People who have lost a hand below the elbow need a right hand that grips, pinches and carries through a working day. Prosthetics clinics order it from a catalogue and fit it to each wearer. It is a powered prosthetic hand on a below-elbow socket, steered by the forearm muscles.

The wearer puts it on, and turns the wrist, with the other hand alone. A grip must hold when power fails, and the hand must stay still on the charger. It meets rain, sweat and kitchen splashes, but is never immersed.

The limb is about 60 mm across and ends 95 mm short of the wrist. Clinics stock dry muscle electrodes of 27 by 18 mm; eight are needed.

This is a premium product: function and fit come before cost, but no money is spent on tooling that the volume can't repay. The maker has machining, printing and assembly in house, and the usual suppliers of castings, mouldings, sheet work, springs, gears, coatings and electronics.

| Need | Target |
|---|---|
| Volume | 300 a year |
| Mass, complete | at most 1,000 g |
| Wrist joint to middle fingertip | at most 195 mm |
| Width across the palm | at most 95 mm |
| Press of a fingertip; of the thumb | 10 N; 12 N |
| Mean speed, knuckles; thumb | 70°/s; 85°/s |
| Unpowered: handle on four fingers | 300 N |
| Unpowered: one finger; thumb pad | 60 N; 40 N |
| Knock on the back of an open finger | folds 15° unharmed |
| Wrist turn | 150° each way, holds 1.5 N m with the hand empty |
| Use on one charge | 6 h |

# The design

## What the loads ask of a finger

I sized the fingers for two cases: pressing with 10 N under power, and carrying 300 N without it.

I couple the middle joint to the knuckle, so the tip moves faster than the knuckle does. On the open middle finger the pad moves 136 mm toward the palm per radian of knuckle. Pressing 10 N therefore takes 10 × 0.136 = 1.36 N m, and the return spring adds 0.03.

In a hook, each finger carries 75 N. At worst the handle lies at the middle joint, 37 mm below the knuckle: 75 × 0.037 = 2.8 N m. The drive must hold that with the motor off, so it has to lock itself.

## Where the motors and the battery go

| Choice | Taken | Alternative | Why it loses |
|---|---|---|---|
| Knuckle drive | Screw and nut on an 8 mm crank, 1.45 N m | 24:1 worm at the knuckle, 30 % efficient | 0.45 N m from the same motor, and 1.08 with a 64:1 gearhead; 1.39 is needed |
| Middle joint | Crossed link from the knuckle | A motor of its own | The motor is 28 mm long; a short finger has 31 mm between joint axes, and the joints fill both ends |
| Battery | Between limb and wrist | In the palm | The pack is 44 × 28 × 19 mm; only 7.2 mm is left between finger drives |
| Covers | Printed | Injection moulded | 300 a year doesn't repay a mould for each shape, and every socket differs |

Each finger is a module 14 mm wide, held to the chassis by two screws. Four modules stand 21.2 mm apart, with the chassis ribs between them.

## Pulling a finger shut

A 10 mm motor with a 24:1 gearhead gives 62 mN m at its 1 A limit. On a 0.6 mm lead, with 38.5 % in the screw, 89 % in the nut's guide and 95 % in the pins, the link pulls 2π × 0.062 / 0.0006 × 0.325 = 211 N. The crank's arm is 6.9 mm when open, so the knuckle gets 1.45 N m. When shut the arm is 5.9 mm, but the tip then needs only about 0.6 N m.

The nut's 9.1 mm stroke takes 1 s at 917 rpm, which is 70°/s on average.

The carrying load puts 2.8 / 0.0059 = 470 N on the link:

- The screw's 2.25 mm relief sees 118 MPa.
- The link beside its slot, 5.25 mm², sees 90 MPa.
- The knuckle base butts against a shoulder of the drive housing, so its M2 screws aren't left to take the thrust in shear.
- A thrust bearing on the screw keeps this load off the gearhead.

The link's slot gives the nut's pin 3 mm of travel. A knocked finger folds by 23° while the nut stands still, and the spring brings it back. From the slot's other end the motor can push open a finger that sticks.

## A thumb on two worms

The thumb swings by 90° and bends by 55°. At 12 N the middle of its pad is at most 71 mm from the swing axis, so 0.85 N m is needed. A 64:1 motor gives 150 mN m at its limit; through a 24:1 worm at 30 % that is 1.08 N m. Without load the thumb turns at 86°/s.

The worm's lead angle is 4.9°, against a friction angle near 6°. It locks, but narrowly.

At rest, 40 N on the pad puts about 390 N on the wheel's teeth. I give the bronze wheel a throat, so that its flanks wrap the worm. The same load turns the swing housing with about 3 N m, so two dowels 16.3 mm apart locate it.

## A wrist that stays where it is put

A wave spring clamps the wrist with 330 N. Two faces at a mean radius of 14 mm, with friction of 0.2, hold 330 × 0.014 × 0.2 × 2 = 1.8 N m. The spring also exceeds a straight pull of 300 N. A hooked handle hangs up to 29 mm off the axis, though, and tips the joint with 300 × 0.029 = 8.7 N m. One side of the clamp plate's rim then lands after 0.2 mm and spares the spring.

Two 1.5 mm pins at 17.2 mm radius stop the turn at 175° each way. Power crosses on the axis through a slip ring, two 2 A contacts each way, so the supply is held to 4 A.

## Pieces, materials and processes

| Pieces | Material | Process, and what it asks |
|---|---|---|
| Sockets, covers, plug holder | PA12 | Powder printed, mostly painted; no draft, so undercut wells are free |
| Finger segments, knuckle bases, drive and thumb housings | Aluminium 7075-T6 | Milled; inside corners keep a cutter's radius |
| Chassis | Aluminium 6061-T6 | Milled |
| Wrist collar, ring, clamp plate | Aluminium 6061-T6 | Turned, then drilled |
| Coupling and drive links | Stainless 420 | Investment cast, holes machined, hardened |
| Joint and link pins, lead screws, worms | Stainless 420 | Turned, hardened, fits ground |
| Nuts; bushes; worm wheels | Phosphor bronze | Milled; turned; hobbed with a hob of the worm's diameter |
| Wrist bush | Acetal | Turned |
| Return springs | Stainless 301 | Wound from square wire, stress-relieved |
| Boot, button, pull-in tube | Silicone | Moulded |
| Thumb seals, pads | NBR | Moulded |
| Light guide | Clear resin | Printed |
| Three circuit boards | FR4 | Surface-mounted, coated |

Motors, thrust bearings, slip ring, wave spring, electrodes, battery, switch, port and fasteners are bought.

## Leads through moving joints

Each motor has one six-core lead to the main board under the back cover. The bend motor's lead leaves the thumb through a window in its drum, wiped by a rubber frame, and is tied on both sides of the swing. The leads of wrist, switch and port are 130 to 140 mm long, so they can be plugged while the hand or outer socket is still 100 mm away.

A charger on the port is sensed and locks the drives out. The power switch cuts every driver. The screws then keep the fingers' grip by calculation, with a lead angle of 4.2° against a friction angle of 6.6°; the worms keep the thumb's only narrowly.

## Building and opening it

1. Build the four finger modules, the thumb and the wrist as units.
2. Fit the swing drive, web and thumb to the chassis, then the fingers, wrist and boards.
3. Close the covers in peelable sealant.
4. Equip both sockets, screw them together, and push the pull-in tube out from the limb's cup.
5. Plug in the hand and fit its four radial screws.

For service those four screws free the hand. Any finger module comes off by two screws once the covers and the main board are away.

## Check against the brief

- **Mass:** met at 880 g of 1,000; the 350 g for sockets, battery and electrodes is an estimate. Clutches and converter come on top.
- **Size:** met, 171 of 195 mm long and 83 of 95 mm wide.
- **Fingertip 10 N:** 1.45 N m against 1.39. The margin is 4 % and depends on grease; to be tested.
- **Thumb 12 N:** 1.08 N m against 0.85 by calculation. It depends on the worm's friction; to be tested.
- **Speeds:** missed under load. 70 and 86°/s by calculation, at the motors' full 22,000 rpm. That leaves almost no margin for friction, and at 3.2 mN m per ampere, 7.4 V gives this speed only without load: 7.4 / 0.0032 = 2,310 rad/s. Before release the motor drivers need a step-up converter ahead of them, so that the motors average 22,000 rpm at work; its voltage has to be worked out, it costs running time, and motors and gearheads must be shown to stand the peaks above that speed. Then to be tested.
- **300 N handle, 60 N on one finger:** the screw and link hold the handle by calculation, as hardened 420 yields above 1,000 MPa, but the off-axis handle tips the wrist until the rim lands. On an open finger's pad, 60 N asks 60 × 0.136 = 8.2 N m and puts 1,180 N on the link; pins, nut and thrust bearing must be worked out for that. The whole load path is to be proof-loaded.
- **40 N on the thumb:** missed as long as vibration could make the worm creep. Flank pressure is estimated at 750 MPa, but handbooks give tin bronze 425 to 520 in running; a larger wheel or stronger bronze has to be worked out, then tested.
- **Knock:** the fold is met, 23° from open against 15°; that it does no harm is to be tested.
- **Wrist:** turn met, 175° each way against 150°. Hold is 1.8 N m by calculation, to be tested; under a straight pull of 300 N it falls to about 1 N m. Turning it takes 1.8 / 0.041 = 44 N at the palm's edge, to be tried with one hand.
- **6 h:** to be tested. At 0.06 A idle, 0.36 of 1.3 Ah is used; the rest gives 31 minutes of movement at 1.8 A, and fewer once the converter is in.
- **Splashes:** to be tested. The knuckles have no boots, so the boards are coated and the finger drives rely on grease; their plain steel thrust bearings must become stainless.
- **Still on the charger:** to be tested.
- **Grip when power fails:** missed at the thumb, since its worms lock only narrowly; to be tested at the fingers. A thumb that creeps can drop a hot pan, so before release each thumb drive needs a no-back clutch between gearhead and worm. Room for it has to be found, and may cost length. The model still lacks both these clutches and the step-up converter.
- **Put on with one hand:** to be tested; a sock drawn out through the pull-in tube brings the limb in.
- **Limb:** met, the cup is 60 mm across inside and ends 95 mm from the wrist.
- **Electrodes:** met, eight windows for the 27 × 18 mm size.
- **Cost, and tooling at 300 a year:** not costed; moulds and casting dies must be priced before release.

One more weak spot: 60 N across a finger's middle joint tips the wrist with 7.8 N m. The spring resists 5.3, so the hand rocks by about 0.4° before the clamp plate's rim lands. Stopping that takes a spring of 7.8 / 0.016 = 490 N, or about 630 N with the load on the pad, which stiffens the turn; the choice is still open.

design.py (build123d, millimetres) builds the pieces and their assembly, and ends with product, the parts list, where each made piece names the folder of its shop programs. Its other words: bodies: what moves as one, the first standing still; joins: how the copies of a body hold; joints: a tree, each at 0 in the pose drawn; stops: copies that meet at the end of a range; loops: pins that close a linkage; couples: gears, screws, belts and cables; springs: their two ends; order: each copy with the way it comes from, and how far; show: about six seconds of the product at work; stands: false if it is held, hung or bolted down; mounted: what a wall, door or bench holds; slings: cloth or cord fast to two bodies; bends: pressed aside as the other moves; in_place: wound, tied or threaded where it sits; carries: the load of its use; yearly: how many are made in a year; spec: the ratings, loads, sizes and flows of such a product; drives: what moves each axis; tools: tool points with their payload; harnesses: wires and cables with their ends, holds and runs, cut to length. Part 1 of 4:

FILE: design.py
"""Myoelectric right hand with six motors and ten digit joints, on a below-elbow socket."""

import functools
import math
from bisect import bisect
from itertools import accumulate
from typing import NamedTuple

from build123d import *


class Bore(NamedTuple):
    """A hole from its mouth. kind: drill, ream, tap, sink or seat (flat floor). core: how deep the drill before it goes. lead: if not the usual pitch."""
    at: tuple
    along: tuple
    d: float
    depth: float
    kind: str = "drill"
    core: float = 0
    sink: float = 0
    lead: float = 0


class Finger(NamedTuple):
    knuckle: tuple
    fan: float
    proximal: str
    distal: str
    bent: float


def polar(radius, angle, centre=(0, 0)):
    return centre[0] + radius * math.cos(math.radians(angle)), centre[1] + radius * math.sin(math.radians(angle))


PX, NX, PY, NY, PZ, NZ = (1, 0, 0), (-1, 0, 0), (0, 1, 0), (0, -1, 0), (0, 0, 1), (0, 0, -1)
BOTH = (1, -1)
PITCH = {1.6: 0.35, 2: 0.4, 3: 0.5, 4: 0.7, 5.5: 0.5, 6: 0.5, 12: 0.75}
LEAD_IN = 0.3
RUN, GLUE_PLAY, PRESS, PIN_PRESS = 0.03, 0.1, 0.02, 0.01  # play of a running fit and of a glued key; interference, and that of the 2 mm rollers

# ---- The hand's frame: x from the wrist's face to the fingertips, y toward the thumb, z out of the back
AXIS_HEIGHT = 40.1
HAND = Pos(0, 0, AXIS_HEIGHT)
FINGERS = {
    "index": Finger((79, 31.8, 4.5), 1.5, "short", "long", 3),
    "middle": Finger((83, 10.6, 7.5), 0, "long", "long", 0),
    "ring": Finger((83, -10.6, 7.5), 0, "long", "medium", 7),
    "little": Finger((79, -31.8, 4.5), -1.5, "short", "short", 0),
}
KNUCKLE_RANGE, SWING_RANGE, BEND_RANGE, WRIST_RANGE = 70, 90, 55, 175
WRIST_TURNED = 35
HOOK = (54, 70, 70, 52)  # the knuckles of the carrying grip: a straight handle lies on all four fingers

# ---- Finger, open, about its knuckle's axis: points are (x, z)
PROXIMAL = {"short": 31, "long": 39}  # knuckle to middle joint
DISTAL = {"short": 13, "medium": 17, "long": 26}  # middle joint to the fixed bend
FINGER_W, FORK_GAP, TONGUE_W, DISTAL_W = 14, 11.1, 10.2, 11.4
EDGE_R = 4
JOINT_PIN, LINK_PIN = 3, 2
LINK_PIN_SEAT, ROLLER_SEAT, LINK_EYE = LINK_PIN - PRESS, LINK_PIN - PIN_PRESS, LINK_PIN + RUN
ROLLER_L = 5.8  # nut pins and dowels are DIN 5402 needle rollers, shut in at both ends
LINK_PIN_SHANK, LINK_PIN_HEAD = 1.995, (3.2, 0.5)  # ground to g6, so 0.002 to 0.018 tight in the H7 seat; head and clips hold it endwise
CLIP, CLIP_GROOVE, CLIP_LAND, CLIP_PLAY = (4, 0.4, 1.28), (1.5, 0.5), 0.7, 0.05  # DIN 6799 1.5: outside, thickness, mouth
PIN_HEAD = (4.6, 0.9)
PIN_LAND = (3.015, 1.4)  # under the head, pressed into the ear so that the pin turns in its bushes
BUSH_D, BUSH_L, BUSH_FLANGE = 4, 5, (5.6, 0.35)  # in a middle joint the two bushes are the spring's arbor
LINK_ROOT = polar(6.4, 55)
LINK_END, LUG_R = polar(5.4, -52), 1.8  # from the middle joint, and the lug round it
CRANK = polar(8, -60)
DOME, DOME_R, NECK, NECK_R, TONGUE_R = (2.7, 5.6), 5.5, (-6.5, 3.8), 4.5, 3.2
EAR_R, CRANK_R, CHEEK_R, JOWL = 3, 2.2, 4.3, (-1.5, -0.6)
ROOF_START, ROOF_SHORT, ROOF_TOP = 10.8, 1.6, (8.2, 6.8)
CHANNEL_W, CEILING, CEILING_STEP, FORK_DEPTH = 6.4, (6.2, 4.7), 20, 7.8
ROOT_R, DISTAL_HALF, SHOULDER = 4.3, 6.6, 5.6
TIP_BEND, TIP_L, TIP_R, BEND_HALF, BEND_DROP = 26, 18, 4.6, 5.3, 1.7
WINDOW_W, WINDOW_END, POCKET_END, POCKET_TOP = 7, 2.6, 9, 3.8
NOTCHES, NOTCH_W, NOTCH_Y, NOTCH_Z, NOTCH_LEAN = (7.6, 10.6), 1.6, 4, 2.4, 15
PAD_TOP, PAD_START, PAD_KEY, PAD_KEY_R = -0.9, 3, (12, 0), 1.5  # key
EYE_R, YOKE_W, YOKE_GAP, YOKE_DEPTH, BRIDGE, TAPER_END = 2.1, 13.4, 10.5, 5.45, 6.85, 10.5
HUMP, YOKE_CORNER_R = (6, -6.3), 0.8  # the cast link passes under the roof's edge, and its yoke clears the knuckle when shut
STEM_W, STEM_T, KNEE_R, END_EYE_W = 4.7, 2.6, 4.4, 5.7
SPRING_WIRE, SPRING_R, SPRING_PITCH, SPRING_TURNS, SPRING_LEG, SPRING_PRELOAD = 0.6, 2.55, 0.62, 10, 6.5, 70  # square wire

# ---- Finger drive
SCREW_D, SCREW_LEAD, SCREW_Z, SCREW_TIP = 3, 0.6, -1.5, -6
DRIVE_LINK, DRIVE_LINK_W, DRIVE_TAIL_W, NUT_PIN_Z = 13.6, 10.8, 2.5, -6.8
FOLD, FOLD_SLOT_W = 3, 2.1  # a third of the stroke: a finger that is knocked from behind gives by 23 degrees, and beyond that the nut pushes it open
NUT_W, NUT_FRONT, NUT_BACK, NUT_TOP, NUT_BOTTOM, NUT_SLOT = 5.92, 6.3, -2.2, 1.2, -9.6, 2.7
NUT_FORK = (2, -3.8)  # the front and the top of the cheeks that hold the pin
TROUGH_W, SLIDE_PLAY = 6, 0.04
HOUSING_FRONT, HOUSING_BACK, HOUSING_BOTTOM, HOUSING_TOP, HOUSING_CROWN, LID_Z = -7.8, -28.3, -10.6, 4, 5.4, 1.9
SEAT_D, SEAT_DEPTH, THRUST_L, COLLAR, WASHER_T = 8, 6.2, 3.5, (6, 1.1), 0.5
BASE_SCREWS = [(-15, 5), (-15, -5)]
MODULE_SCREWS = [(-23, 0), (-11.5, 5), (-11.5, -5)]  # the first, and the inboard one of the others
CAP_T, CAP_PILOT, CAP_R, CAP_EAR = 1.7, 1, 5, 1.9
CAP_SCREWS = [(5, 5), (-5, -5)]  # the thrust passes midway between them, and their heads pass the motor
MOTOR_D, MOTOR_L, GEARHEAD_L, ENCODER_L = 10, {"finger": 28, "thumb": 31}, {"finger": 10, "thumb": 13}, 3
NOSE_D, NOSE_L, SHAFT_D, SHAFT_FLAT, SHAFT_L = 5.5, 2.5, 2, 0.8, 5.7
SOCKET_END, SOCKET_PILOT, SOCKET_MOUTH, SOCKET_CHIPS, RELIEF = 4.2, 1.6, 2.3, 0.5, (2.25, 1.1)  # the first from the motor cap's seat

# ---- Thumb. Carrier: x along the swing axis, y out to the bend axis. Thumb: x along it, y to its back
SWING_AT, THUMB_DROOP = (0, 18, -22.5), 6
BEND_AT, THUMB_OPEN = (31, 18), 68
MODULE, TEETH, WHEEL_W, WHEEL_BORE, BACKLASH = 0.6, 24, 5, 5, 0.06
WORM_PD, WORM_L, WORM_JOURNAL, GUIDE_T, WORM_SEAT = 7, 9.35, 4, 2, 8.5
WORM_PLAY = 0.15  # endwise, between the two guides
WORM_LEAD, LEAD_ANGLE = math.pi * MODULE, math.degrees(math.atan(MODULE / WORM_PD))
CENTRES = (WORM_PD + MODULE * TEETH) / 2
PRESSURE_ANGLE, WHEEL_D, THROAT_R, ROOT_GAP = 20, 15.9, 3, 0.5
END_RELIEF = 0.24  # a tooth gap opens so much toward the wheel's faces, where the grease enters
THROAT_D = MODULE * (TEETH + 2)
WORM_FLOOR = (WORM_L + WORM_PLAY) / 2 + GUIDE_T
WORM_FACE = WORM_FLOOR + CAP_PILOT
WHEEL_PIN, WHEEL_PIN_R, WHEEL_PIN_CLOCKS, WHEEL_ROOM = 1.5, 4.6, (135, 225), 8.3
WHEEL_PINS = [polar(WHEEL_PIN_R, clock) for clock in WHEEL_PIN_CLOCKS]
STOP_SLOT_W, STOP_SLOT_DEPTH, WHEEL_PIN_SEAT = 1.7, 1.9, 5.3  # one pin of each wheel runs on into a slot, whose ends are the stops
WHEEL_X, HUB_START, BOLT_L = 48, 26, 35
SWING_PLAY = 0.2  # endwise, between the housing and the shoulder screw's head
BOLT_D, BOLT_THREAD, SWING_BUSH_D, SWING_FLANGE = 4, 4, 7, (9, 5)
BEND_WHEEL_TURN, SWING_WHEEL_TURN = THUMB_OPEN + 22.5, THUMB_DROOP + 82.5  # a tooth gap faces each worm
BODY_TAIL, BODY_BACK, SPINE, SPINE_W, SPINE_END, THUMB_SCREW = -9, 16.3, (0.1, 4.6), 7, 37, 32
BODY_CHEEK_R, FORK_FLOOR, BODY_EARS = 6.4, 5.6, (1, 2.2, 9)
BODY_CORNER_R, WHEEL_WINDOW = 4, 6.4  # the corner swings inside the thenar cover's neck, and the window's ends pass the wheel's teeth
LEAD_TURN, LEAD_WAY = (8, 1, 5), (7.4, 5.9, 2.1)  # y, z, radius: the bend motor's lead turns behind it and runs back along it
BOOT_START, BOOT_END, CUFF, NECK_TOP = -2.6, 24, (-6.4, -1.4), -2.4
BOOT_FOLDS, FOLD_PITCH, FOLD_START, FOLD_WALL = 5, 3.6, -0.8, 0.6
BOOT_WALL, BOOT_LIP, LACING = 0.8, (2.2, 1.1), (1.2, 0.4)  # at the boot's ends; width and depth of its lips, and of the cord round them
THENAR_SCREW, THUMB_SCREW_SEAT = (33, 5.25), -5.2
THENAR_R, THENAR_X = 14.2, (9.6, 40.3)
NECK_WALL, NOSE_SLOT, BRIDGE_LAP, DRUM_PLUG = 2.9, TONGUE_W + 0.6, 1.2, (9, 3, 11, 0.8)  # the plug's hole, length, head and head's height
WELL_GAP, WELL_WALL, WIPE = 0.5, 1.2, 0.3  # the well in which the drum turns, and how far its seals' lips are bent
LEAD_WINDOW, LEAD_SEAL_W, LIP_T, LIP_TIP = (22, 29.6, 4.2), 2.8, 0.8, 0.3  # in the drum: x from and to, width
SWING_SEAL_R, SWING_SEAL_T, SWING_SEAL_FACE, NOSE_HOLE = 10, 1, 41.6, 15.6
WEB_SCREWS, WEB_LUG_R, WEB_LUG_Z = [(37, -1), (32, 30)], 3.2, -9.1
# Rows of a flowing body: x, y from and to, z from and to, fullness above and below, height of the widest line
THUMB_ROWS = [
    (BOOT_START, -10.6, 20, -11.4, 11.4, 3, 3, 0),
    (10, -6, 20.5, -11.2, 11.2, 2.8, 2.8, 0),
    (BOOT_END, -3, 20, -10.5, 10.5, 2.4, 2.4, 0),
    (38, -2.5, 17.5, -10, 9.8, 2.4, 2.4, 0),
    (48, -4.5, 15.5, -10, 9.6, 2.3, 2.3, 0),
    (56, -11, 11, -10.2, 10.2, 2.3, 2.3, 0),
    (64, -14, 4, -9.5, 9.5, 2.2, 2.2, 0),
    (70, -14.3, -1.5, -7.5, 7.5, 2.1, 2.1, 0),
    (73.5, -13, -5.5, -4.6, 4.6, 2, 2, 0),
    (75, -10.8, -8.6, -1.3, 1.3, 2, 2, 0),
]
BOOT_ROWS = [  # over the crests of the folds
    (BOOT_START, -12.5, 22, -14, 14, 3, 3, 0),
    (4, -11.2, 22.2, -13.8, 13.8, 3.1, 3.1, 0),
    (11, -8.5, 21.8, -13.3, 13.3, 3, 3, 0),
    (18, -4.5, 20.5, -11.3, 11.3, 2.6, 2.6, 0),
    THUMB_ROWS[2],
]
THUMB_PAD_AT, THUMB_PAD_TURN = (48, -4.4), -14
THUMB_SEAM = (0.5, 0.3, 72)  # width, depth and end of the line along the thumb's back

# ---- Palm
PALM_ROWS = [
    (0, -23.5, 23.5, -23.5, 23.5, 2, 2, 0),
    (9, -30, 31.5, -25, 24.3, 2.2, 2.3, 0),
    (19, -36.5, 38.5, -25, 25.4, 2.4, 2.5, 0),
    (32, -39.5, 40.5, -24, 26, 2.6, 2.7, 0),
    (48, -40.8, 41.3, -22.5, 25, 2.8, 2.8, 0),
    (62, -41.3, 41.3, -17, 23, 3.3, 3.2, 0),
    (74, -41.2, 41.2, -13.5, 20.6, 3.5, 3.7, 0),
    (82, -40.3, 40.3, -12, 18.8, 3.4, 3.7, 0),
    (92, -39, 39, -11, 16.3, 3.3, 3.7, 0),
]
SHELL_WALL, COVER_WALL, SEAM, SPLIT = 1.5, 1.25, 0.1, [(-2, 0), (94, -5)]
SCALLOPS = [(0, 65, 10.5), *((side * y, x, depth) for y, x, depth in ((21.2, 62, 10.5), (29, 60, 1.7)) for side in BOTH)]  # y, starting x, depth
SCALLOP_L, SCALLOP_HALF = 16, 9
THENAR_SWELL, THENAR_HALF = [(2, 0), (14, 10), (32, 11.5), (48, 12.5), (60, 15.5), (77, 0)], 27  # (x, depth) under the swing axis
HOLLOW_AT, HOLLOW_REACH, HOLLOW_DEPTH = (43, -16.5), (22, 14), 6.3  # (x, z): the dent in the palm's side that takes the boot's folds and the bent thumb
WEB_X = (7, 53)  # the seams of the panel round the thumb
LAP, LAP_X = (0.8, 1, 1.6), (7.5, 69.5)  # the tongue inside the back shell's rim: how far in, thickness, height
HOOD_RIM, HOOD_FACE = 1.5, [(-11.5, 18), (3.4, 7.8)]
BAY_W, BAY = 22.5, [(4, 20), (3, 7.9), (0.9, 7.7), (-3.6, 3), (-7, -3), (-7, -30)]
CLIP_ROOM = (-7.5, -6, 6.5, 8, -9, -3.2)  # in a bay's wall, for the crank pin's clip when the finger is shut
PANEL_LINE = [(71, -36), (48, -35.5), (30, -31), (22, -19), (20.5, 0)]
SHELL_POSTS, POST_D = [(64, 20.9), (64, -20.9)], 5.6
SHELL_SCREW_X, SHELL_SCREW_R, SHELL_SCREW_CLOCKS = 3, 21.4, (26, -26, 154, -154)
BUTTON_X, BUTTON, GUIDE, BEZEL, KEY_SKIRT = 12.8, (13.6, 4.6), (16.6, 7.6), (25, 13), (17, 8.4)
KEY_TOP, KEY_WEB, NIB_Z = 9.4, 3.5, 3.2  # above the button board; with the skirt squeezed, the nib stays clear of the 2.5 high PTS810 switch
KEY_SQUEEZE = 0.4  # the light guide presses on the key's skirt, which seals it
LAMP, LAMP_ROOM, GUIDE_FOOT = (1.6, 9.2), 1.3, (21.6, 10.8)  # a green and a red lamp stand in each end of the light guide's foot

# ---- Chassis and boards
PLATE_Z, PAD_Z, SEAT_START, PAD_FROM, CAP_ROOM_Z = (-6.4, -2.3), -8.6, 48, 41, -4.2
RIB_TOP, RIB_R, RIB_Y, RIB_KNEE, RIB_END = 6.7, 2.8, 20.9, 22, 67
HEEL_X, HEEL_Y, HEEL_Z, NECK_END, CHASSIS_HALF = (1, 8), 12.5, 8, 14, 35
WINDOWS = [(8, 19, -6, 6), (24, 34, -3, 17.8), (24, 36, -17, -8), (40, 48.5, 5.6, 17)]
SEAT_WINDOW = (47.5, 62.5, 23.7, 27)  # where the swing housing comes up under the index finger's seat
SWING_BOX, SWING_EAR, SWING_FOOT = (42.8, 60, 26.4, -17.2), (41.1, 46, 16, -8.9, -4.9), (53.8, 65, -4, 16.3, -11.9)
SWING_SCREW, RIB_SCREW, SWING_DOWELS, DOWEL_DEPTH = (61.3, 0), (55.6, RIB_Y), [(56.5, -1), (56.5, 15.3)], 3
KEY_WAY_D = 5  # through the swing housing's foot, to the middle finger's rear screw
STANDOFF_L, BOARD_T = 8, 1
BOARD_Z = RIB_TOP + STANDOFF_L
MAIN_BOARD = [(27, -24), (34, -24), (34, -21), (57, -21), (57, -17.5), (69, -17.5)]
MAIN_HOLES, BUTTON_HOLES = [(40.5, 0), (65.5, 0)], [(BUTTON_X, 13), (BUTTON_X, -13)]
BUTTON_BOARD = [(BUTTON_X - 5.7, -16), (BUTTON_X + 5.7, -16)]
COLLECTOR_BOARD, COLLECTOR_HOLES, COLLECTOR_Z = [(-90, -17), (-60, -17), (-60, -21), (-44, -21)], [(-57.2, 18), (-57.2, -18)], 5

# ---- Wrist: lengths along x
WRIST_D, COLLAR_T, RING_X, RING_END = 47.4, 2, (-4.5, -2.3), -15
SPIGOT_D, SPIGOT_L, SPIGOT_BORE, JOURNAL_D, JOURNAL_END = 40, 5.6, 31, 24, -17.5
RING_D, RING_BORE, RECESS_D, WRIST_FLANGE_D, CLAMP_T = 42.6, 26.5, 36.8, 32, 1.5
FRICTION_X, FRICTION_T = -13.7, 1
WAVES, WAVE_TURNS, WAVE_STRIP, WAVE_BORE = 3, 4, (2.5, 0.5), 30
WRIST_LIFT = 0.2  # between the clamp plate's rim and the friction washer
STOP_R, STOP_PIN, COAX_D, PLUG_D, PLUG_FLAT, HOLDER_END, HOLDER_FLOOR = 17.2, 1.5, 12.5, 10, 4, -24.5, -22.7
COLLAR_STOP, RING_STOP = (polar(side * STOP_R, 135) for side in BOTH)  # midway between two of the ring's radial screws
COAX_L, COAX_FLANGE_T, PLUG_L, PLUG_PIN = 21, 1, 8, (6, 15)
WRIST_SCREWS = [(y, z) for y in (8.2, -8.2) for z in (4.4, -4.4)]
WRIST_DOWELS, CLAMP_SCREWS = [(10, 0), (-10, 0)], [(0, 9.4), (0, -9.4)]
HOLDER_SCREWS, PLUG_FLOAT = [polar(18.7, 45), polar(18.7, 225)], 0.2
RING_SEAL_X, RING_SEAL_CORD, RING_GROOVE = -6.5, 1.5, (40.7, 2)  # the O-ring is squeezed by 23 %
RING_SCREW_X, RING_SCREW_R, RING_SCREW_CLOCKS = -9.5, 23.3, (0, 90, 180, 270)

# ---- Socket, in its own frame: z toward the upper arm
SOCKET_ROWS = [
    (-200, -37, 37, -36, 38.6, 2, 2, 1),
    (-160, -37, 37, -36, 38, 2, 2, 1),
    (-121, -36.4, 36.4, -35.6, 37.4, 2, 2, 1),
    (-78, -33, 33, -31.6, 34.4, 2, 2, 1),
    (-42, -28.3, 28.3, -26.8, 30, 2, 2, 1),
    (-17, -24.4, 24.4, -23.9, 25, 2, 2, 0.3),
    (RING_X[0], -23.7, 23.7, -23.7, 23.7, 2, 2, 0),
]
SOCKET_WALL = 2.8
LINER_ROWS = [
    (-219, -15, 15, -3, 38, 2, 2, 14),
    (-213, -23, 23, -12, 39, 2, 2, 11),
    (-202, -30.5, 30.5, -21, 38, 2, 2.1, 5),
    (-184, -33.7, 33.7, -29.2, 35.2, 2, 2.1, 1),
    (-160, -33.9, 33.9, -32.8, 34.9, 2, 2, 1),
    (-145, -33.6, 33.6, -32.7, 34.6, 2, 2, 1),
    (-134, -28.5, 28.5, -27.5, 29.5, 2, 2, 1),
    (-108, -28, 28, -27, 29, 2, 2, 1),
    (-98, -24, 24, -23, 25, 2, 2, 1),
    (-92, -15, 15, -14, 16, 2, 2, 1),
]
LIMB_ROWS = [  # the wearer's limb
    (-216, -13, 13, 0, 36, 2, 2, 14),
    (-211, -20.5, 20.5, -9, 37, 2, 2, 11),
    (-201, -27.3, 27.3, -17.8, 35, 2, 2.1, 5),
    (-184, -30, 30, -25.7, 31.9, 2, 2.1, 1),
    (-160, -29.9, 29.9, -28.8, 31.4, 2, 2, 1),
    (-146, -28.6, 28.6, -27.6, 30.5, 2, 2, 1),
    (-134, -25.6, 25.6, -24.6, 26.6, 2, 2, 1),
    (-109, -25, 25, -24, 26, 2, 2, 1),
    (-100, -21.5, 21.5, -20.5, 22.5, 2, 2, 1),
    (-95, -12, 12, -11, 13, 2, 2, 1),
]
BRIM = [(-140, 48), (-146, 35), (-161, 27), (-184, 23), (-200, 18), (-211, 8), (-219, -10)]  # (x, z) of the trim line
BRIM_R = 1.2  # the trim line's edges lie on the skin
OUTER_TRIM = [(-178, 30), (-189, 16), (-190, 2), (-182, -16), (-168, -31), (-154, -44)]
BRIM_SCREWS = [(-180, 76), (-180, -76), (-158, 152), (-158, -152)]  # x, clock
POWER_AT, POWER_D, TUBE_AT, TUBE_LEAN, TUBE_D, TUBE_BORE = (-52, 0), 15, (-89, 0, 35.5), 33, 16, 12
TUBE_BEAD = (17.6, 1.2)
TUBE_FLANGE, TUBE_BOSS, TUBE_SEAT, TUBE_SEAT_LEAN = (20, 1.5), (23, 2), -19, 20  # the seat lies so far along the tube, and leans with the cup's wall
PORT_AT, PORT_D = (-55, 55), 9
POWER_L, PORT_L, POWER_THREAD, PORT_THREAD, PANEL_T, PANEL_NUT_T = 9, 6, 12, 6, 2, 2
PANEL_SEAL_T, PANEL_SEAL_ROOM = 0.5, 0.4
SEAL_X, SEAL_SEAT_D, SEAL_TAPE, TUBE_SQUEEZE = -140, 63.7, (4, 3), 0.5
ELECTRODE, ELECTRODE_X, ELECTRODE_R, LIMB_Z = (27, 18, 6), -121.5, 25.3, 1
ELECTRODE_CLOCKS = [22.5 + 45 * k for k in range(8)]
BATTERY, BATTERY_AT, TRAY_WALL, CUSHION = (44, 28, 19), (-68.5, 0, -16), 1.5, 1.1

# ---- Plugs, with their nets from pin 1 on
MOTOR_PLUGS = {name: f"J{n}" for n, name in enumerate((*FINGERS, "swing", "bend"), 1)}
ELECTRODE_PLUGS = [(-86 + 7 * k, side) for side in BOTH for k in range(4)[::side]]  # x, and the side of the collector board
WRIST_NETS = ["VBAT", "VBAT", "GND", "GND", "TO_HAND", "FROM_HAND"]
KEY_NETS = ["+3V3", "GND", "KEY", "GREEN", "RED"]
BATTERY_NETS, SWITCH_NETS, CHARGE_NETS = ["BAT", "BAT", "GND", "GND", "NTC"], ["FUSED", "FUSED", "VBAT", "VBAT"], ["CHARGE", "GND"]


def motor_nets(motor):
    return [net.format(motor.upper()) for net in ("{}_M1", "{}_M2", "GND", "+3V3", "{}_A", "{}_B")]


def electrode_nets(n):
    return ["+3V3", f"EMG{n}", "GND"]


# ---------------------------------------------------------------- Linkages
def meet(a, ra, b, rb):
    """Where a circle about a meets one about b, to the right of the line from a to b."""
    span = math.dist(a, b)
    opening = math.acos((ra * ra + span * span - rb * rb) / (2 * ra * span))
    return polar(ra, heading(a, b) - math.degrees(opening), a)


def heading(a, b):
    return math.degrees(math.atan2(b[1] - a[1], b[0] - a[0]))


def turned(point, angle, to=(0, 0)):
    return polar(math.hypot(*point), heading((0, 0), point) + angle, to)


def nut_pin(bent):
    """The nut's pin when the knuckle is bent so far."""
    x, z = turned(CRANK, -bent)
    return x - math.sqrt(DRIVE_LINK ** 2 - (z - NUT_PIN_Z) ** 2), NUT_PIN_Z


def link_end(length, bent):
    """The coupling link's far pin when the knuckle is bent so far."""
    reach = math.dist(LINK_ROOT, turned(LINK_END, 0, (length, 0)))
    return meet(LINK_ROOT, reach, polar(length, -bent), math.hypot(*LINK_END))


def at_xz(point, bent=0):
    return Pos(point[0], 0, point[1]) * Rot(0, bent, 0)


class Pose(NamedTuple):
    base: Location
    proximal: Location
    distal: Location
    coupler: Location
    nut: Location
    link: Location
    drive: Location


def seat_of(finger):
    return Pos(finger.knuckle) * Rot(0, 0, finger.fan)


def pose_of(finger):
    base, length, bent = HAND * seat_of(finger), PROXIMAL[finger.proximal], finger.bent
    middle, end = polar(length, -bent), link_end(length, bent)
    return Pose(base, base * Rot(0, bent, 0),
                base * at_xz(middle, heading((0, 0), LINK_END) - heading(middle, end)),
                base * at_xz(LINK_ROOT, heading(LINK_ROOT, link_end(length, 0)) - heading(LINK_ROOT, end)),
                base * Pos(nut_pin(bent)[0], 0, 0),
                base * at_xz(nut_pin(bent), -heading(nut_pin(bent), turned(CRANK, -bent))),
                base * FINGER_DRIVE)


def facing(at, z, x=None):
    return Plane(origin=at, x_dir=x, z_dir=z).location


def radial(x, radius, clock):
    """A place round the forearm's axis, with z outward; clock runs from +z toward +y."""
    return Rot(-clock, 0, 0) * Pos(x, 0, radius)


def spot(place, *point):
    return [round(v, 4) for v in (place * Pos(*point)).position]


def way(place, direction=PZ):
    return [round(v, 6) for v in (place * Pos(direction)).position - place.position]


def tip_frame(straight):
    return at_xz((straight, -BEND_DROP), TIP_BEND)


# ---------------------------------------------------------------- Features
def belt(*circles, plane=Plane.XY):
    """The face inside a band laid anticlockwise round circles (x, y, radius): radius 0 is a corner, a negative one a hollow."""
    runs = []
    for a, b in zip(circles, circles[1:] + circles[:1]):
        side = heading(a, b) - math.degrees(math.acos((a[2] - b[2]) / math.dist(a[:2], b[:2])))
        runs.append((polar(a[2], side, a), polar(b[2], side, b), side + 90))
    edges = []
    for (start, end, course), (onward, _, _) in zip(runs, runs[1:] + runs[:1]):
        edges.append(Edge.make_line(start, end))
        if math.dist(end, onward) > 1e-6:
            edges.append(Edge.make_tangent_arc(end, polar(1, course), onward))
    return plane * Face(Wire(edges))


def slab(width, *circles):
    """A side outline (x, z, radius), as wide as given about y = 0."""
    return Solid.extrude(belt(*circles, plane=Plane.XZ.offset(width / 2)), (0, width, 0))


def plate(z0, z1, *circles):
    """A plan outline (x, y, radius) from z0 to z1."""
    return Solid.extrude(belt(*circles, plane=Plane.XY.offset(z0)), (0, 0, z1 - z0))


def mirrored(*half):
    """An outline from its half at negative y."""
    return *half, *((x, -y, r) for x, y, r in reversed(half))


def block(x0, x1, y0, y1, z0, z1):
    return Solid.make_box(x1 - x0, abs(y1 - y0), z1 - z0, Plane((x0, min(y0, y1), z0)))


def rod(d, length, at=(0, 0, 0), along=PZ):
    return Solid.make_cylinder(d / 2, length, Plane(at, z_dir=along))


def pocket(x0, x1, y0, y1, z0, z1, r):
    return plate(z0, z1, (x0 + r, y0 + r, r), (x1 - r, y0 + r, r), (x1 - r, y1 - r, r), (x0 + r, y1 - r, r))


def oblong(size, z0, z1, grow=0):
    reach, r = (size[0] - size[1]) / 2, size[1] / 2 + grow
    return plate(z0, z1, (0, -reach, r), (0, reach, r))


def stop_slot(start, travel, z0, z1):
    """The arc in which a wheel's pin runs from start, anticlockwise, and meets an end each way."""
    r, short = STOP_SLOT_W / 2, math.degrees((STOP_SLOT_W - WHEEL_PIN) / 2 / WHEEL_PIN_R)
    clocks = start + short, start + travel / 2, start + travel - short
    inner, middle, outer = ([polar(WHEEL_PIN_R + side * r, clock) for clock in clocks] for side in (-1, 0, 1))
    arcs = outer, (outer[2], polar(r, clocks[2] + 90, middle[2]), inner[2]), inner[::-1], (inner[0], polar(r, clocks[0] - 90, middle[0]), outer[0])
    return Solid.extrude(Pos(0, 0, z0) * Face(Wire([Edge.make_three_point_arc(*arc) for arc in arcs])), (0, 0, z1 - z0))


def crowned(solid, radius, axis=Axis.Y):
    """The solid with the edges of its two flanks rounded."""
    flanks = solid.faces().sort_by(axis)
    return solid.fillet(radius, [*flanks[0].edges(), *flanks[-1].edges()])


def half_section(points):
    """A turned piece's section (radius, z), to revolve about z."""
    return Face(Wire.make_polygon([(r, 0, z) for r, z in points]))


def lathed(points, *cuts):
    with BuildPart() as piece:
        revolve(half_section(points), Axis.Z)
        if cuts:
            add(list(cuts), mode=Mode.SUBTRACT)
    return piece.part


def ring_section(bore, d, length, lead=0, mouth=0):
    r, inner = d / 2, bore / 2
    return list(dict.fromkeys([(inner + mouth, 0), (r, 0), (r, length - lead), (r - lead, length), (inner + mouth, length), (inner, length - mouth), (inner, mouth)]))


def bush_section(bore, d, length, flange_d, flange_t, mouth=0.15):
    return [(bore / 2 + mouth, -flange_t), (flange_d / 2, -flange_t), (flange_d / 2, 0), *ring_section(bore, d, length, 0.15)[1:], (bore / 2, mouth - flange_t)]


def link_pin_section(length, grooves, head=None):
    """A pin from z = 0, with a clip's groove from each place given."""
    r, floor, wide, lead = LINK_PIN_SHANK / 2, CLIP_GROOVE[0] / 2, CLIP_GROOVE[1], 0.2
    start = [(0, -head[1]), (head[0] / 2 - lead, -head[1]), (head[0] / 2, lead - head[1]), (head[0] / 2, 0), (r, 0)] if head else [(0, 0), (r - lead, 0), (r, lead)]
    return [*start, *(p for z in grooves for p in ((r, z), (floor, z), (floor, z + wide), (r, z + wide))), (r, length - lead), (r - lead, length), (0, length)]


def bores(*holes):
    """What drills, reamers, taps and countersinks take out."""
    cuts = []
    for hole in holes:
        r, points = hole.d / 2, [(0, 0)]
        lead = round((hole.sink - hole.d) / 2, 3) if hole.sink else 0
        points += [(r + lead, 0), (r, lead)] if lead else [(r, 0)]
        points += [(r, hole.depth)]
        if hole.core:
            r -= PITCH[hole.d] / 2 if hole.kind == "tap" else 0.05 if hole.kind == "ream" else 0
            points += [(r, hole.depth), (r, hole.core), (0, hole.core + 0.6 * r)]
        else:
            points += [(0, hole.depth)]
        cuts.append(facing(hole.at, hole.along) * Solid.revolve(half_section(list(dict.fromkeys(points))), 360, Axis.Z))
    return cuts


def row_curve(rows):
    """The length of a curve that passes through the rows without overshooting them, and the row at any place on it."""
    steps = [math.hypot(b[0] - a[0], max(abs(v - u) for u, v in zip(a[1:5], b[1:5]))) for a, b in zip(rows, rows[1:])]
    rates = [[(v - u) / h for u, v in zip(a, b)] for a, b, h in zip(rows, rows[1:], steps)]
    slopes = [rates[0], *([2 * p * q / (p + q) if p * q > 0 else 0 for p, q in zip(a, b)] for a, b in zip(rates, rates[1:])), rates[-1]]
    run = [0, *accumulate(steps)]

    def row(s):
        k = min(bisect(run, s), len(steps)) - 1
        t, h = (s - run[k]) / steps[k], steps[k]
        return [(1 + 2 * t) * (1 - t) ** 2 * a + t * (1 - t) ** 2 * h * p + t * t * (3 - 2 * t) * b + t * t * (t - 1) * h * q
                for a, b, p, q in zip(rows[k], rows[k + 1], slopes[k], slopes[k + 1])]
    return run[-1], row


def section(row, count):
    """Points at even steps round a row's outline, from the middle of its underside."""
    x, y0, y1, z0, z1, above, below, mid = row
    fine = []
    for degrees in range(-90, 271):
        c, s = polar(1, degrees)
        high, power = (z1 - mid, above) if s > 0 else (mid - z0, below)
        reach = (abs(c) ** power + abs(s) ** power) ** (-1 / power)
        fine.append(((y0 + y1) / 2 + (y1 - y0) / 2 * reach * c, mid + high * reach * s))
    run = [0, *accumulate(map(math.dist, fine, fine[1:]))]
    spots = [(bisect(run, s := run[-1] * k / count) - 1, s) for k in range(count)]
    return [Vector(x, *(a + (b - a) * (s - run[i]) / (run[i + 1] - run[i]) for a, b in zip(fine[i], fine[i + 1]))) for i, s in spots]


def flowing(rows, wall=0, step=6, count=24, relief=None):
    """A smooth body along x through the rows, or the room inside its wall. relief sculpts its surface."""
    length, row = row_curve(rows)
    last = round(length / step)
    rings = [[relief(p) if relief else p for p in section(row(length * i / last), count)] for i in range(last + 1)]

    def inset(i, k):
        normal = (rings[i][(k + 1) % count] - rings[i][k - 1]).cross(rings[min(i + 1, last)][k] - rings[max(i - 1, 0)][k]).normalized()
        return rings[i][k] - Vector(0, normal.Y, normal.Z) * (wall / max(1 - normal.X ** 2, 0.3))
    splines = [Edge.make_spline([inset(i, k) for k in range(count)], periodic=True, parameters=list(range(count + 1))) for i in range(last + 1)]
    return Solid.make_loft([Wire([spline]) for spline in splines])


def on_socket(x, clock):
    """A place on the outer socket's skin, with z outward."""
    length, row = row_curve(SOCKET_ROWS)
    ring = section(min((row(s / 2) for s in range(int(2 * length))), key=lambda r: abs(r[0] - x)), 360)
    p = min(ring, key=lambda p: abs(heading((0, 0), (p.Z, p.Y)) - clock))
    return radial(x, round(math.hypot(p.Y, p.Z), 1), clock)


def behind(line, *corners):
    """What a trim line (x, z) cuts off."""
    ends = [(x, -60, z) for x, z in (line[-1], *corners, line[0])]
    edges = [Edge.make_spline([(x, -60, z) for x, z in line]), *map(Edge.make_line, ends, ends[1:])]
    return Solid.extrude(Face(Wire(edges)), (0, 120, 0))


def ease(t):
    t = min(max(t, 0), 1)
    return t * t * (3 - 2 * t)


def palm_relief(p):
    """Scallops between the knuckles, the ball of the thumb, and the hollow before it."""
    if p.Z > 0:
        sunk = sum(depth * ease((p.X - x) / SCALLOP_L) * ease(1 - abs(p.Y - y) / SCALLOP_HALF) for y, x, depth in SCALLOPS)
    else:
        swell = sum((b - a) * ease((p.X - x0) / (x1 - x0)) for (x0, a), (x1, b) in zip(THENAR_SWELL, THENAR_SWELL[1:]))
        sunk = swell * ease(1.15 - abs(p.Y - SWING_AT[1]) / THENAR_HALF) * ease(-p.Z / 14)
    near = math.prod(ease(1 - abs(v - at) / reach) for v, at, reach in zip((p.X, p.Z - sunk), HOLLOW_AT, HOLLOW_REACH))
    return p - Vector(0, HOLLOW_DEPTH * near * ease((p.Y - SWING_AT[1]) / 10), sunk)


@functools.cache
def palm(wall=0):
    return flowing(PALM_ROWS, wall, 3, 96, palm_relief)


# ---------------------------------------------------------------- Places and holes that follow from the sizes
OPEN_STOP, SHUT_STOP = nut_pin(0)[0] + NUT_FRONT, nut_pin(KNUCKLE_RANGE)[0] + NUT_BACK
SOCKET = HAND * Rot(-WRIST_TURNED, 0, 0)
SWING = Pos(SWING_AT) * Rot(-THUMB_DROOP, 0, 0)
CARRIER = HAND * SWING
ON_CARRIER = Pos(BEND_AT) * Rot(0, 0, THUMB_OPEN)
THUMB = CARRIER * ON_CARRIER
FINGER_DRIVE = facing((HOUSING_BACK, 0, SCREW_Z), PX, NZ)
POSES = [pose_of(finger) for finger in FINGERS.values()]


def across(point, width, d, lead=0.0, side=1):
    """A reamed hole along y through a piece of that width, with its mouth on that side."""
    return Bore((point[0], side * width / 2, point[1]), (0, -side, 0), d, width, "ream", sink=d + 2 * lead if lead else 0)


def bush_seat():
    """The hole that takes a bush from each side."""
    hole = across((0, 0), TONGUE_W, BUSH_D, LEAD_IN)
    return hole, Bore((0, -TONGUE_W / 2, 0), PY, BUSH_D, LEAD_IN, "sink", sink=hole.sink)


def proximal_holes(length):
    return [*(across((x, 0), FINGER_W, JOINT_PIN, LEAD_IN, -1) for x in (0, length)), across(CRANK, FINGER_W, LINK_PIN_SEAT, LEAD_IN, -1)]


def coupler_reach(length):
    return length + LINK_END[0] - LINK_ROOT[0], LINK_END[1] - LINK_ROOT[1]


def coupler_holes(length):
    return [across((0, 0), YOKE_W, LINK_EYE), across(coupler_reach(length), END_EYE_W, LINK_EYE)]


BASE_HOLES = [*bush_seat(), across(LINK_ROOT, TONGUE_W, LINK_PIN_SEAT, LEAD_IN, -1),
              *(Bore((x, y, LID_Z), PZ, 2.2, HOUSING_TOP - LID_Z) for x, y in BASE_SCREWS)]
DISTAL_HOLES = [*bush_seat(), across(LINK_END, TONGUE_W, LINK_PIN_SEAT, LEAD_IN)]


def cap_holes(drive, d, depth):
    """The seat of a motor cap and its two threads, at a drive's place in a piece."""
    along = tuple(way(drive))
    return [Bore(tuple(spot(drive, 0, 0, 0)), along, d, depth, "seat", sink=d + 2 * LEAD_IN),
            *(Bore(tuple(spot(drive, x, y, 0)), along, 2, 4, "tap", 4.8) for x, y in CAP_SCREWS)]


def module_screws(finger):
    """Where a finger module's two screws enter the chassis from below."""
    z = PAD_Z if finger.fan else PLATE_Z[0]
    return [(*spot(seat_of(finger), x, y, 0)[:2], z) for x, y in MODULE_SCREWS if y * finger.knuckle[1] <= 0]


def round_the_wrist(x, radius, clocks, d, depth):
    """Tapped radial holes in a wrist piece, whose x is the hand's y."""
    return [Bore((*polar(radius, 90 - clock), x), (*polar(-1, 90 - clock), 0), d, depth, "tap") for clock in clocks]


BEND_DRIVE = facing((WORM_FACE, CENTRES, 0), NX, PY) * Rot(0, 0, 45)
SWING_DRIVE = facing((WHEEL_X, SWING_AT[1] - WORM_FACE, SWING_AT[2] + CENTRES), PY, PX)
BEND_WHEEL = Pos(BEND_AT) * Rot(0, 0, BEND_WHEEL_TURN)
SWING_WHEEL = facing((WHEEL_X, 0, 0), PX, PY) * Rot(0, 0, SWING_WHEEL_TURN)
ALONG_ARM = facing((0, 0, 0), PX, PY)
LEAD_SEAL = Rot(SWING_RANGE / 2, 0, 0)
HUB_END, WHEEL_SEAT, BOLT_HEAD = WHEEL_X - WHEEL_W / 2, WHEEL_X + (WHEEL_W + SWING_PLAY) / 2, HUB_START - SWING_FLANGE[1] - SWING_PLAY / 2
ELECTRODES = [Pos(0, 0, LIMB_Z) * radial(ELECTRODE_X, ELECTRODE_R, clock) for clock in ELECTRODE_CLOCKS]
TUBE = Pos(TUBE_AT) * Rot(0, TUBE_LEAN, 0)
POWER, PORT = (on_socket(*at) * Rot(0, 7.5, 0) * Pos(0, 0, -1) for at in (POWER_AT, PORT_AT))
BRIM_SEATS = [on_socket(*at) * Pos(0, 0, -0.3) for at in BRIM_SCREWS]
STOP_PIN_WAY = SWING_BOX[1] - WHEEL_SEAT - STOP_SLOT_DEPTH  # the swing's stop pin is driven in through the housing
INSERT_DOWN = -SOCKET_WALL - 0.2
INNER_SEAT = FINGERS["middle"].knuckle[2] + HOUSING_BOTTOM

HOUSING_HOLES = [*cap_holes(FINGER_DRIVE, SEAT_D, SEAT_DEPTH),
                 Bore((HOUSING_BACK + SEAT_DEPTH, 0, SCREW_Z), PX, SCREW_D + 0.2, SHUT_STOP - HOUSING_BACK - SEAT_DEPTH + 0.1),
                 *(Bore((x, y, LID_Z), NZ, 2, 4.6, "tap", 5.6) for x, y in BASE_SCREWS),
                 Bore((*MODULE_SCREWS[0], HOUSING_BOTTOM), PZ, 2, 5.3, "tap"),
                 *(Bore((x, y, HOUSING_BOTTOM), PZ, 2, 5.4, "tap", 6.4) for x, y in MODULE_SCREWS[1:])]
CAP_HOLES = [Bore((0, 0, CAP_PILOT), NZ, NOSE_D, CAP_PILOT + CAP_T, "tap"), *(Bore((x, y, 0), NZ, 2.2, CAP_T) for x, y in CAP_SCREWS)]
NUT_HOLES = [Bore((NUT_BACK, 0, SCREW_Z), PX, SCREW_D, NUT_FRONT - NUT_BACK, "tap", lead=SCREW_LEAD), across((0, NUT_PIN_Z), NUT_W, ROLLER_SEAT, 0.15)]
DRIVE_LINK_HOLES = [across((DRIVE_LINK, 0), DRIVE_LINK_W, LINK_EYE, LEAD_IN, -1)]
CHASSIS_HOLES = [
    Bore((HEEL_X[0], 0, 0), PX, COAX_D + 0.2, HEEL_X[1] - HEEL_X[0], core=HEEL_X[1], sink=COAX_D + 0.2 + 2 * LEAD_IN),
    *(Bore((HEEL_X[0], y, z), PX, 3, 5.8, "tap", 7.2) for y, z in WRIST_SCREWS),
    *(Bore((HEEL_X[0], y, z), PX, ROLLER_SEAT, 3.6, "ream", 4.2, ROLLER_SEAT + 2 * LEAD_IN) for y, z in WRIST_DOWELS),
    *(Bore(at, PZ, 2.2, f.knuckle[2] + HOUSING_BOTTOM - at[2], sink=4.5) for f in FINGERS.values() for at in module_screws(f)),
    Bore((*SWING_SCREW, PLATE_Z[0]), PZ, 3, 7.4, "tap", 8.9), Bore((*RIB_SCREW, RIB_TOP), NZ, 3.2, RIB_TOP - PLATE_Z[0]),
    *(Bore((x, y, PLATE_Z[0]), PZ, LINK_PIN + PIN_PRESS, 3.4, "ream", 4, LINK_PIN + LEAD_IN) for x, y in SWING_DOWELS),
    *(Bore((x, y, PLATE_Z[0]), PZ, 2, PLATE_Z[1] - PLATE_Z[0], "tap") for x, y in WEB_SCREWS),
    *(Bore((x, y, RIB_TOP), NZ, 2.4, RIB_TOP - PAD_Z) for x, y in SHELL_POSTS),
    *(Bore((x, y, RIB_TOP), NZ, 2, 4.2, "tap", 5.2) for x, y in MAIN_HOLES + BUTTON_HOLES)]
KEY_WAY = module_screws(FINGERS["middle"])[0][:2]
KEY_STEP = KEY_WAY[0] - KEY_WAY_D / 2 - 0.2, KEY_WAY[1] + KEY_WAY_D / 2 + 0.2
SWING_HOUSING_HOLES = [*cap_holes(SWING_DRIVE, WORM_SEAT, WORM_FACE + WORM_FLOOR),
                       Bore((WHEEL_SEAT, *SWING_AT[1:]), PX, WHEEL_BORE, BOLT_HEAD + BOLT_L - WHEEL_SEAT, "seat"),
                       Bore((BOLT_HEAD + BOLT_L, *SWING_AT[1:]), PX, BOLT_D, SWING_BOX[1] - BOLT_HEAD - BOLT_L, "tap"),
                       Bore(tuple(spot(SWING * SWING_WHEEL, *WHEEL_PINS[1], SWING_BOX[1] - WHEEL_X)), NX, 1.9, STOP_PIN_WAY, core=STOP_PIN_WAY),
                       Bore((*RIB_SCREW, PLATE_Z[0]), NZ, 3, 7.8, "tap", 9.3),
                       Bore((*SWING_SCREW, PLATE_Z[0]), NZ, 3.4, PLATE_Z[0] - SWING_FOOT[4]), Bore((*KEY_WAY, PLATE_Z[0]), NZ, KEY_WAY_D, 7),
                       *(Bore((x, y, PLATE_Z[0]), NZ, ROLLER_SEAT, DOWEL_DEPTH, "ream", DOWEL_DEPTH + 0.6, LINK_PIN + LEAD_IN) for x, y in SWING_DOWELS)]
CARRIER_HOLES = [Bore((HUB_START, 0, 0), PX, WHEEL_BORE + 0.2, HUB_END - HUB_START),
                 Bore((HUB_START, 0, 0), PX, SWING_BUSH_D, 4.2, "seat", sink=SWING_BUSH_D + 2 * LEAD_IN),
                 *(Bore(tuple(spot(SWING_WHEEL, x, y, -WHEEL_W / 2)), NX, WHEEL_PIN, WHEEL_PIN_SEAT, core=WHEEL_PIN_SEAT + 0.1) for x, y in WHEEL_PINS),
                 Bore((*BEND_AT, TONGUE_W / 2), NZ, WHEEL_BORE + RUN, TONGUE_W, "ream", sink=WHEEL_BORE + LEAD_IN),
                 *(Bore(tuple(spot(BEND_WHEEL, x, y, TONGUE_W / 2)), NZ, WHEEL_PIN, TONGUE_W) for x, y in WHEEL_PINS),
                 Bore((*THENAR_SCREW, -TONGUE_W / 2), PZ, 2, 5.4, "tap", 6.4)]
THUMB_BODY_HOLES = [*cap_holes(BEND_DRIVE, WORM_SEAT, WORM_FACE + WORM_FLOOR),
                    Bore((0, 0, FINGER_W / 2), NZ, WHEEL_BORE - PRESS, FINGER_W, "ream", sink=WHEEL_BORE + LEAD_IN),
                    Bore((THUMB_SCREW, sum(SPINE) / 2, -SPINE_W / 2), PZ, 2, SPINE_W, "tap")]
WHEEL_HOLES = [Bore((x, y, WHEEL_W / 2), NZ, WHEEL_PIN, WHEEL_W) for x, y in WHEEL_PINS]
COLLAR_HOLES = [*(Bore((x, y, JOURNAL_END), PZ, 3.4, HEEL_X[0] - JOURNAL_END) for x, y in WRIST_SCREWS),
                *(Bore((x, y, JOURNAL_END), PZ, 2, 7.2, "tap", 8.2) for x, y in CLAMP_SCREWS),
                *(Bore((x, y, HEEL_X[0]), NZ, LINK_PIN + RUN, 2.8, "ream", 3.4, LINK_PIN + RUN + 2 * LEAD_IN) for x, y in WRIST_DOWELS),
                Bore((*COLLAR_STOP, -COLLAR_T), PZ, STOP_PIN, 3.4, core=3.5),
                *round_the_wrist(SHELL_SCREW_X, SPIGOT_D / 2, SHELL_SCREW_CLOCKS, 1.6, 4.8)]
RING_HOLES = [Bore((*RING_STOP, -2 * COLLAR_T), NZ, STOP_PIN, 3.4, core=3.5),
              *(Bore((x, y, RING_END), PZ, 2, 4.8, "tap", 5.8) for x, y in HOLDER_SCREWS),
              *round_the_wrist(RING_SCREW_X, RING_D / 2, RING_SCREW_CLOCKS, 3, 8.3)]
CLAMP_HOLES = [Bore((x, y, CLAMP_T), NZ, d, CLAMP_T) for d, screws in ((3.4, WRIST_SCREWS), (2.4, CLAMP_SCREWS)) for x, y in screws]

# Sections (radius, z) of the turned pieces; a finger drive's are measured from the face that its motor cap sits on
COLLAR_START = SEAT_DEPTH - THRUST_L - COLLAR[1]
THREAD_START, SCREW_END, WORM_R = SHUT_STOP - HOUSING_BACK, SCREW_TIP - HOUSING_BACK, WORM_PD / 2 + MODULE
SCREW_R, RELIEF_R, RELIEF_START = SCREW_D / 2, RELIEF[0] / 2, THREAD_START - RELIEF[1]
LEAD_SCREW = [(0, COLLAR_START), (COLLAR[0] / 2, COLLAR_START), (COLLAR[0] / 2, SEAT_DEPTH - THRUST_L), (SCREW_R, SEAT_DEPTH - THRUST_L), (SCREW_R, RELIEF_START),
              (RELIEF_R, RELIEF_START), (RELIEF_R, THREAD_START), (SCREW_R, THREAD_START), (SCREW_R, SCREW_END - SCREW_R + RELIEF_R), (RELIEF_R, SCREW_END), (0, SCREW_END)]
PIN_R, STUB_R = (JOINT_PIN - RUN) / 2, (WORM_JOURNAL - RUN) / 2
WORM = [(0, 0.2 - WORM_FLOOR), (STUB_R - 0.2, 0.2 - WORM_FLOOR), (STUB_R, 0.4 - WORM_FLOOR), (STUB_R, -WORM_L / 2), (WORM_R, -WORM_L / 2), (WORM_R, WORM_L / 2),
        (STUB_R, WORM_L / 2), (STUB_R, WORM_FLOOR - 0.4), (STUB_R - 0.2, WORM_FLOOR - 0.2), (0, WORM_FLOOR - 0.2)]
SCREW_SOCKET, WORM_SOCKET = (COLLAR_START, SOCKET_END), (WORM[0][1], SOCKET_END - WORM_FACE)
PIN = [(0, -PIN_HEAD[1]), (PIN_HEAD[0] / 2 - 0.5, -PIN_HEAD[1]), (PIN_HEAD[0] / 2, -0.4), (PIN_HEAD[0] / 2, 0), (PIN_LAND[0] / 2, 0), (PIN_LAND[0] / 2, PIN_LAND[1]),
       (PIN_R, PIN_LAND[1]), (PIN_R, FINGER_W - 0.15), (PIN_R - 0.15, FINGER_W), (0, FINGER_W)]
LINK_PIN_R = LINK_PIN_SHANK / 2

CRANK_GRIP, YOKE_GRIP, DISTAL_PIN_L = FINGER_W + CLIP_PLAY, YOKE_W + YOKE_GAP - TONGUE_W, TONGUE_W - 0.2
DISTAL_GROOVES = [(DISTAL_PIN_L - CLIP_GROOVE[1] + side * (WINDOW_W - 2 * CLIP_PLAY - CLIP_GROOVE[1])) / 2 for side in (-1, 1)]  # just inside the cheeks
CRANK_PIN, YOKE_PIN = (link_pin_section(grip + CLIP_GROOVE[1] + CLIP_LAND, [grip], LINK_PIN_HEAD) for grip in (CRANK_GRIP, YOKE_GRIP))
DISTAL_PIN = link_pin_section(DISTAL_PIN_L, DISTAL_GROOVES)
PIN_THREAD = Bore((0, 0, FINGER_W), NZ, 2, 4.6, "tap", 5.6)
FINGER_BUSH = bush_section(JOINT_PIN + PRESS, BUSH_D + PRESS, BUSH_L, *BUSH_FLANGE)  # the press closes its bore to size
SWING_BUSH = bush_section(WHEEL_BORE + RUN, SWING_BUSH_D + 1.5 * PRESS, 4, *SWING_FLANGE)
WRIST_BUSH = bush_section(JOURNAL_D, RING_BORE + 0.06, 9.5, WRIST_FLANGE_D, COLLAR_T, 0.4)
THRUST_WASHER = ring_section(SHAFT_D + 0.5, SEAT_D - 0.1, WASHER_T)
WORM_GUIDE = ring_section(WORM_JOURNAL, WORM_SEAT - RUN, GUIDE_T, 0.2, 0.2)
WHEEL_BLANK = [(r, z - WHEEL_W / 2) for r, z in ring_section(WHEEL_BORE + RUN, WHEEL_D, WHEEL_W)]
FRICTION_WASHER = ring_section(JOURNAL_D + 0.1, WRIST_FLANGE_D, FRICTION_T)
CLAMP_BORE, CLAMP_RIM = PLUG_D + 1, CLAMP_T + FRICTION_X - FRICTION_T - WRIST_LIFT - JOURNAL_END
CLAMP_PLATE = [(CLAMP_BORE / 2, 0), (WRIST_FLANGE_D / 2, 0), (WRIST_FLANGE_D / 2, CLAMP_RIM), (WAVE_BORE / 2, CLAMP_RIM), (WAVE_BORE / 2, CLAMP_T), (CLAMP_BORE / 2, CLAMP_T)]
JOURNAL_R = JOURNAL_D / 2 - 0.08  # 0.1 of play is left in the pressed acetal bush, which swells when warm and damp
COAX_SEAT = JOURNAL_END + COAX_FLANGE_T - PRESS  # the clamp plate nips the slip ring's flange
WRIST_COLLAR = [(COAX_D / 2, COAX_SEAT), (7, COAX_SEAT), (7, JOURNAL_END), (JOURNAL_R - 0.5, JOURNAL_END), (JOURNAL_R, JOURNAL_END + 0.5), (JOURNAL_R, -COLLAR_T),
                (WRIST_D / 2 - 0.4, -COLLAR_T), (WRIST_D / 2, 0.4 - COLLAR_T), (WRIST_D / 2, -0.3), (WRIST_D / 2 - 0.3, 0), (SPIGOT_D / 2, 0), (SPIGOT_D / 2, SPIGOT_L - 0.5),
                (SPIGOT_D / 2 - 0.5, SPIGOT_L), (SPIGOT_BORE / 2, SPIGOT_L), (SPIGOT_BORE / 2, HEEL_X[0]), (COAX_D / 2, HEEL_X[0])]
SPRING_ROOM_R = WRIST_FLANGE_D / 2 + 0.3
SEAL_GROOVE = [(d / 2, RING_SEAL_X + side * RING_GROOVE[1] / 2) for side in (-1, 1) for d in (RING_GROOVE[0], RING_D)[::side]]
SOCKET_RING = [(SPRING_ROOM_R, RING_END), (RING_D / 2 - 0.6, RING_END), (RING_D / 2, RING_END + 0.6), *SEAL_GROOVE, (RING_D / 2, RING_X[0]), (WRIST_D / 2, RING_X[0]),
               (WRIST_D / 2, RING_X[1] - 0.4), (WRIST_D / 2 - 0.4, RING_X[1]), (RECESS_D / 2, RING_X[1]), (RECESS_D / 2, -2 * COLLAR_T),
               (RING_BORE / 2 + 0.5, -2 * COLLAR_T), (RING_BORE / 2, -2 * COLLAR_T - 0.5), (RING_BORE / 2, FRICTION_X), (SPRING_ROOM_R, FRICTION_X)]


# ---------------------------------------------------------------- Fingers
def dome(clear=0):
    return crowned(slab(TONGUE_W + 2 * clear, (*NECK, NECK_R + clear), (*DOME, DOME_R + clear)), EDGE_R + clear)


def make_knuckle_base():
    with BuildPart() as base:
        add(dome())
        add(block(-15, -1, -8, 8, -5, HOUSING_TOP - 0.5), mode=Mode.SUBTRACT)
        add(slab(TONGUE_W, (OPEN_STOP, HOUSING_TOP, 0), (OPEN_STOP, -1.5, 0), (0, 0, TONGUE_R), (*LINK_ROOT, EYE_R), (-1, HOUSING_TOP + 1.6, -1.6)))
        add(block(HOUSING_FRONT, OPEN_STOP, -TONGUE_W / 2, TONGUE_W / 2, LID_Z, HOUSING_TOP))
        # The tail is the housing's lid; its rib is the pilot, and the ceiling of the nut's guide
        add(block(SHUT_STOP, HOUSING_FRONT, -FINGER_W / 2, FINGER_W / 2, LID_Z, HOUSING_TOP))
        add(block(SHUT_STOP + 1.6, OPEN_STOP, -NUT_W / 2, NUT_W / 2, NUT_TOP + SLIDE_PLAY, LID_Z))
        add(bores(*BASE_HOLES), mode=Mode.SUBTRACT)
    return base.part


def proximal(length):
    """A crowned channel, forked at both ends; the rear ears carry the crank."""
    roof_end, gap, channel = length - ROOF_SHORT, FORK_GAP / 2, CHANNEL_W / 2
    with BuildPart() as segment:
        add(slab(FINGER_W, (-6, -12, 0), (length + 8, -12, 0), (length + 8, ROOF_TOP[1], 0), (-6, ROOF_TOP[0], 0)))
        fillet([e for e in segment.faces().sort_by(Axis.Z)[-1].edges() if e.length > length], EDGE_R)
        add(slab(FINGER_W + 2, (0, 0, EAR_R), (*CRANK, CRANK_R), (length + JOWL[0], JOWL[1], CHEEK_R), (length, 0, CHEEK_R), (roof_end, 5.4, 0), (roof_end, 10, 0),
                 (ROOF_START, 10, 0), (ROOF_START - 2.2, 4.6, -2.2), (3.4, 4.6, -2.2)), mode=Mode.INTERSECT)
        add(plate(-12, CEILING[0], *mirrored((-8, -gap, 0), (ROOF_START - 0.6, -gap + 1.6, 1.6), (ROOF_START + 1.8, -1.8, 1.6))), mode=Mode.SUBTRACT)
        add(plate(-12, CEILING[0], *mirrored((0, -channel, 0), (CEILING_STEP - 1.6, -channel + 1.6, 1.6))), mode=Mode.SUBTRACT)
        add(block(0, length, -channel, channel, -12, CEILING[1]), mode=Mode.SUBTRACT)
        add(plate(-12, CEILING[1], *mirrored((length - FORK_DEPTH + 1.6, -gap + 1.6, 1.6), (length + 8, -gap, 0))), mode=Mode.SUBTRACT)
        add(block(roof_end, length + 8, -gap, gap, 0, 12), mode=Mode.SUBTRACT)
        add(bores(*proximal_holes(length)), mode=Mode.SUBTRACT)
    return segment.part


def make_proximal_short():
    return proximal(PROXIMAL["short"])


def make_proximal_long():
    return proximal(PROXIMAL["long"])


def fingertip(straight):
    """The outer form of a distal segment with its pad: straight, then bent for good."""
    def tip(x, z, r):
        return *turned((x, z), -TIP_BEND, (straight, -BEND_DROP)), r
    return crowned(slab(DISTAL_W, (-6, -0.2, DISTAL_HALF), tip(1, -BEND_HALF - 10, -10), tip(TIP_L, 0, TIP_R), tip(2, BEND_HALF - 20, 20)), EDGE_R)


def pad_seat(play=0):
    with BuildPart() as seat:
        add(slab(20, (PAD_START - 2, -9, 0), (30, -9, 0), (30, PAD_TOP, 0), (PAD_START + 3, PAD_TOP - 3, 3)))
        add(rod(2 * PAD_KEY_R - play, 20, (PAD_KEY[0], -10, PAD_KEY[1]), PY))
    return seat.part
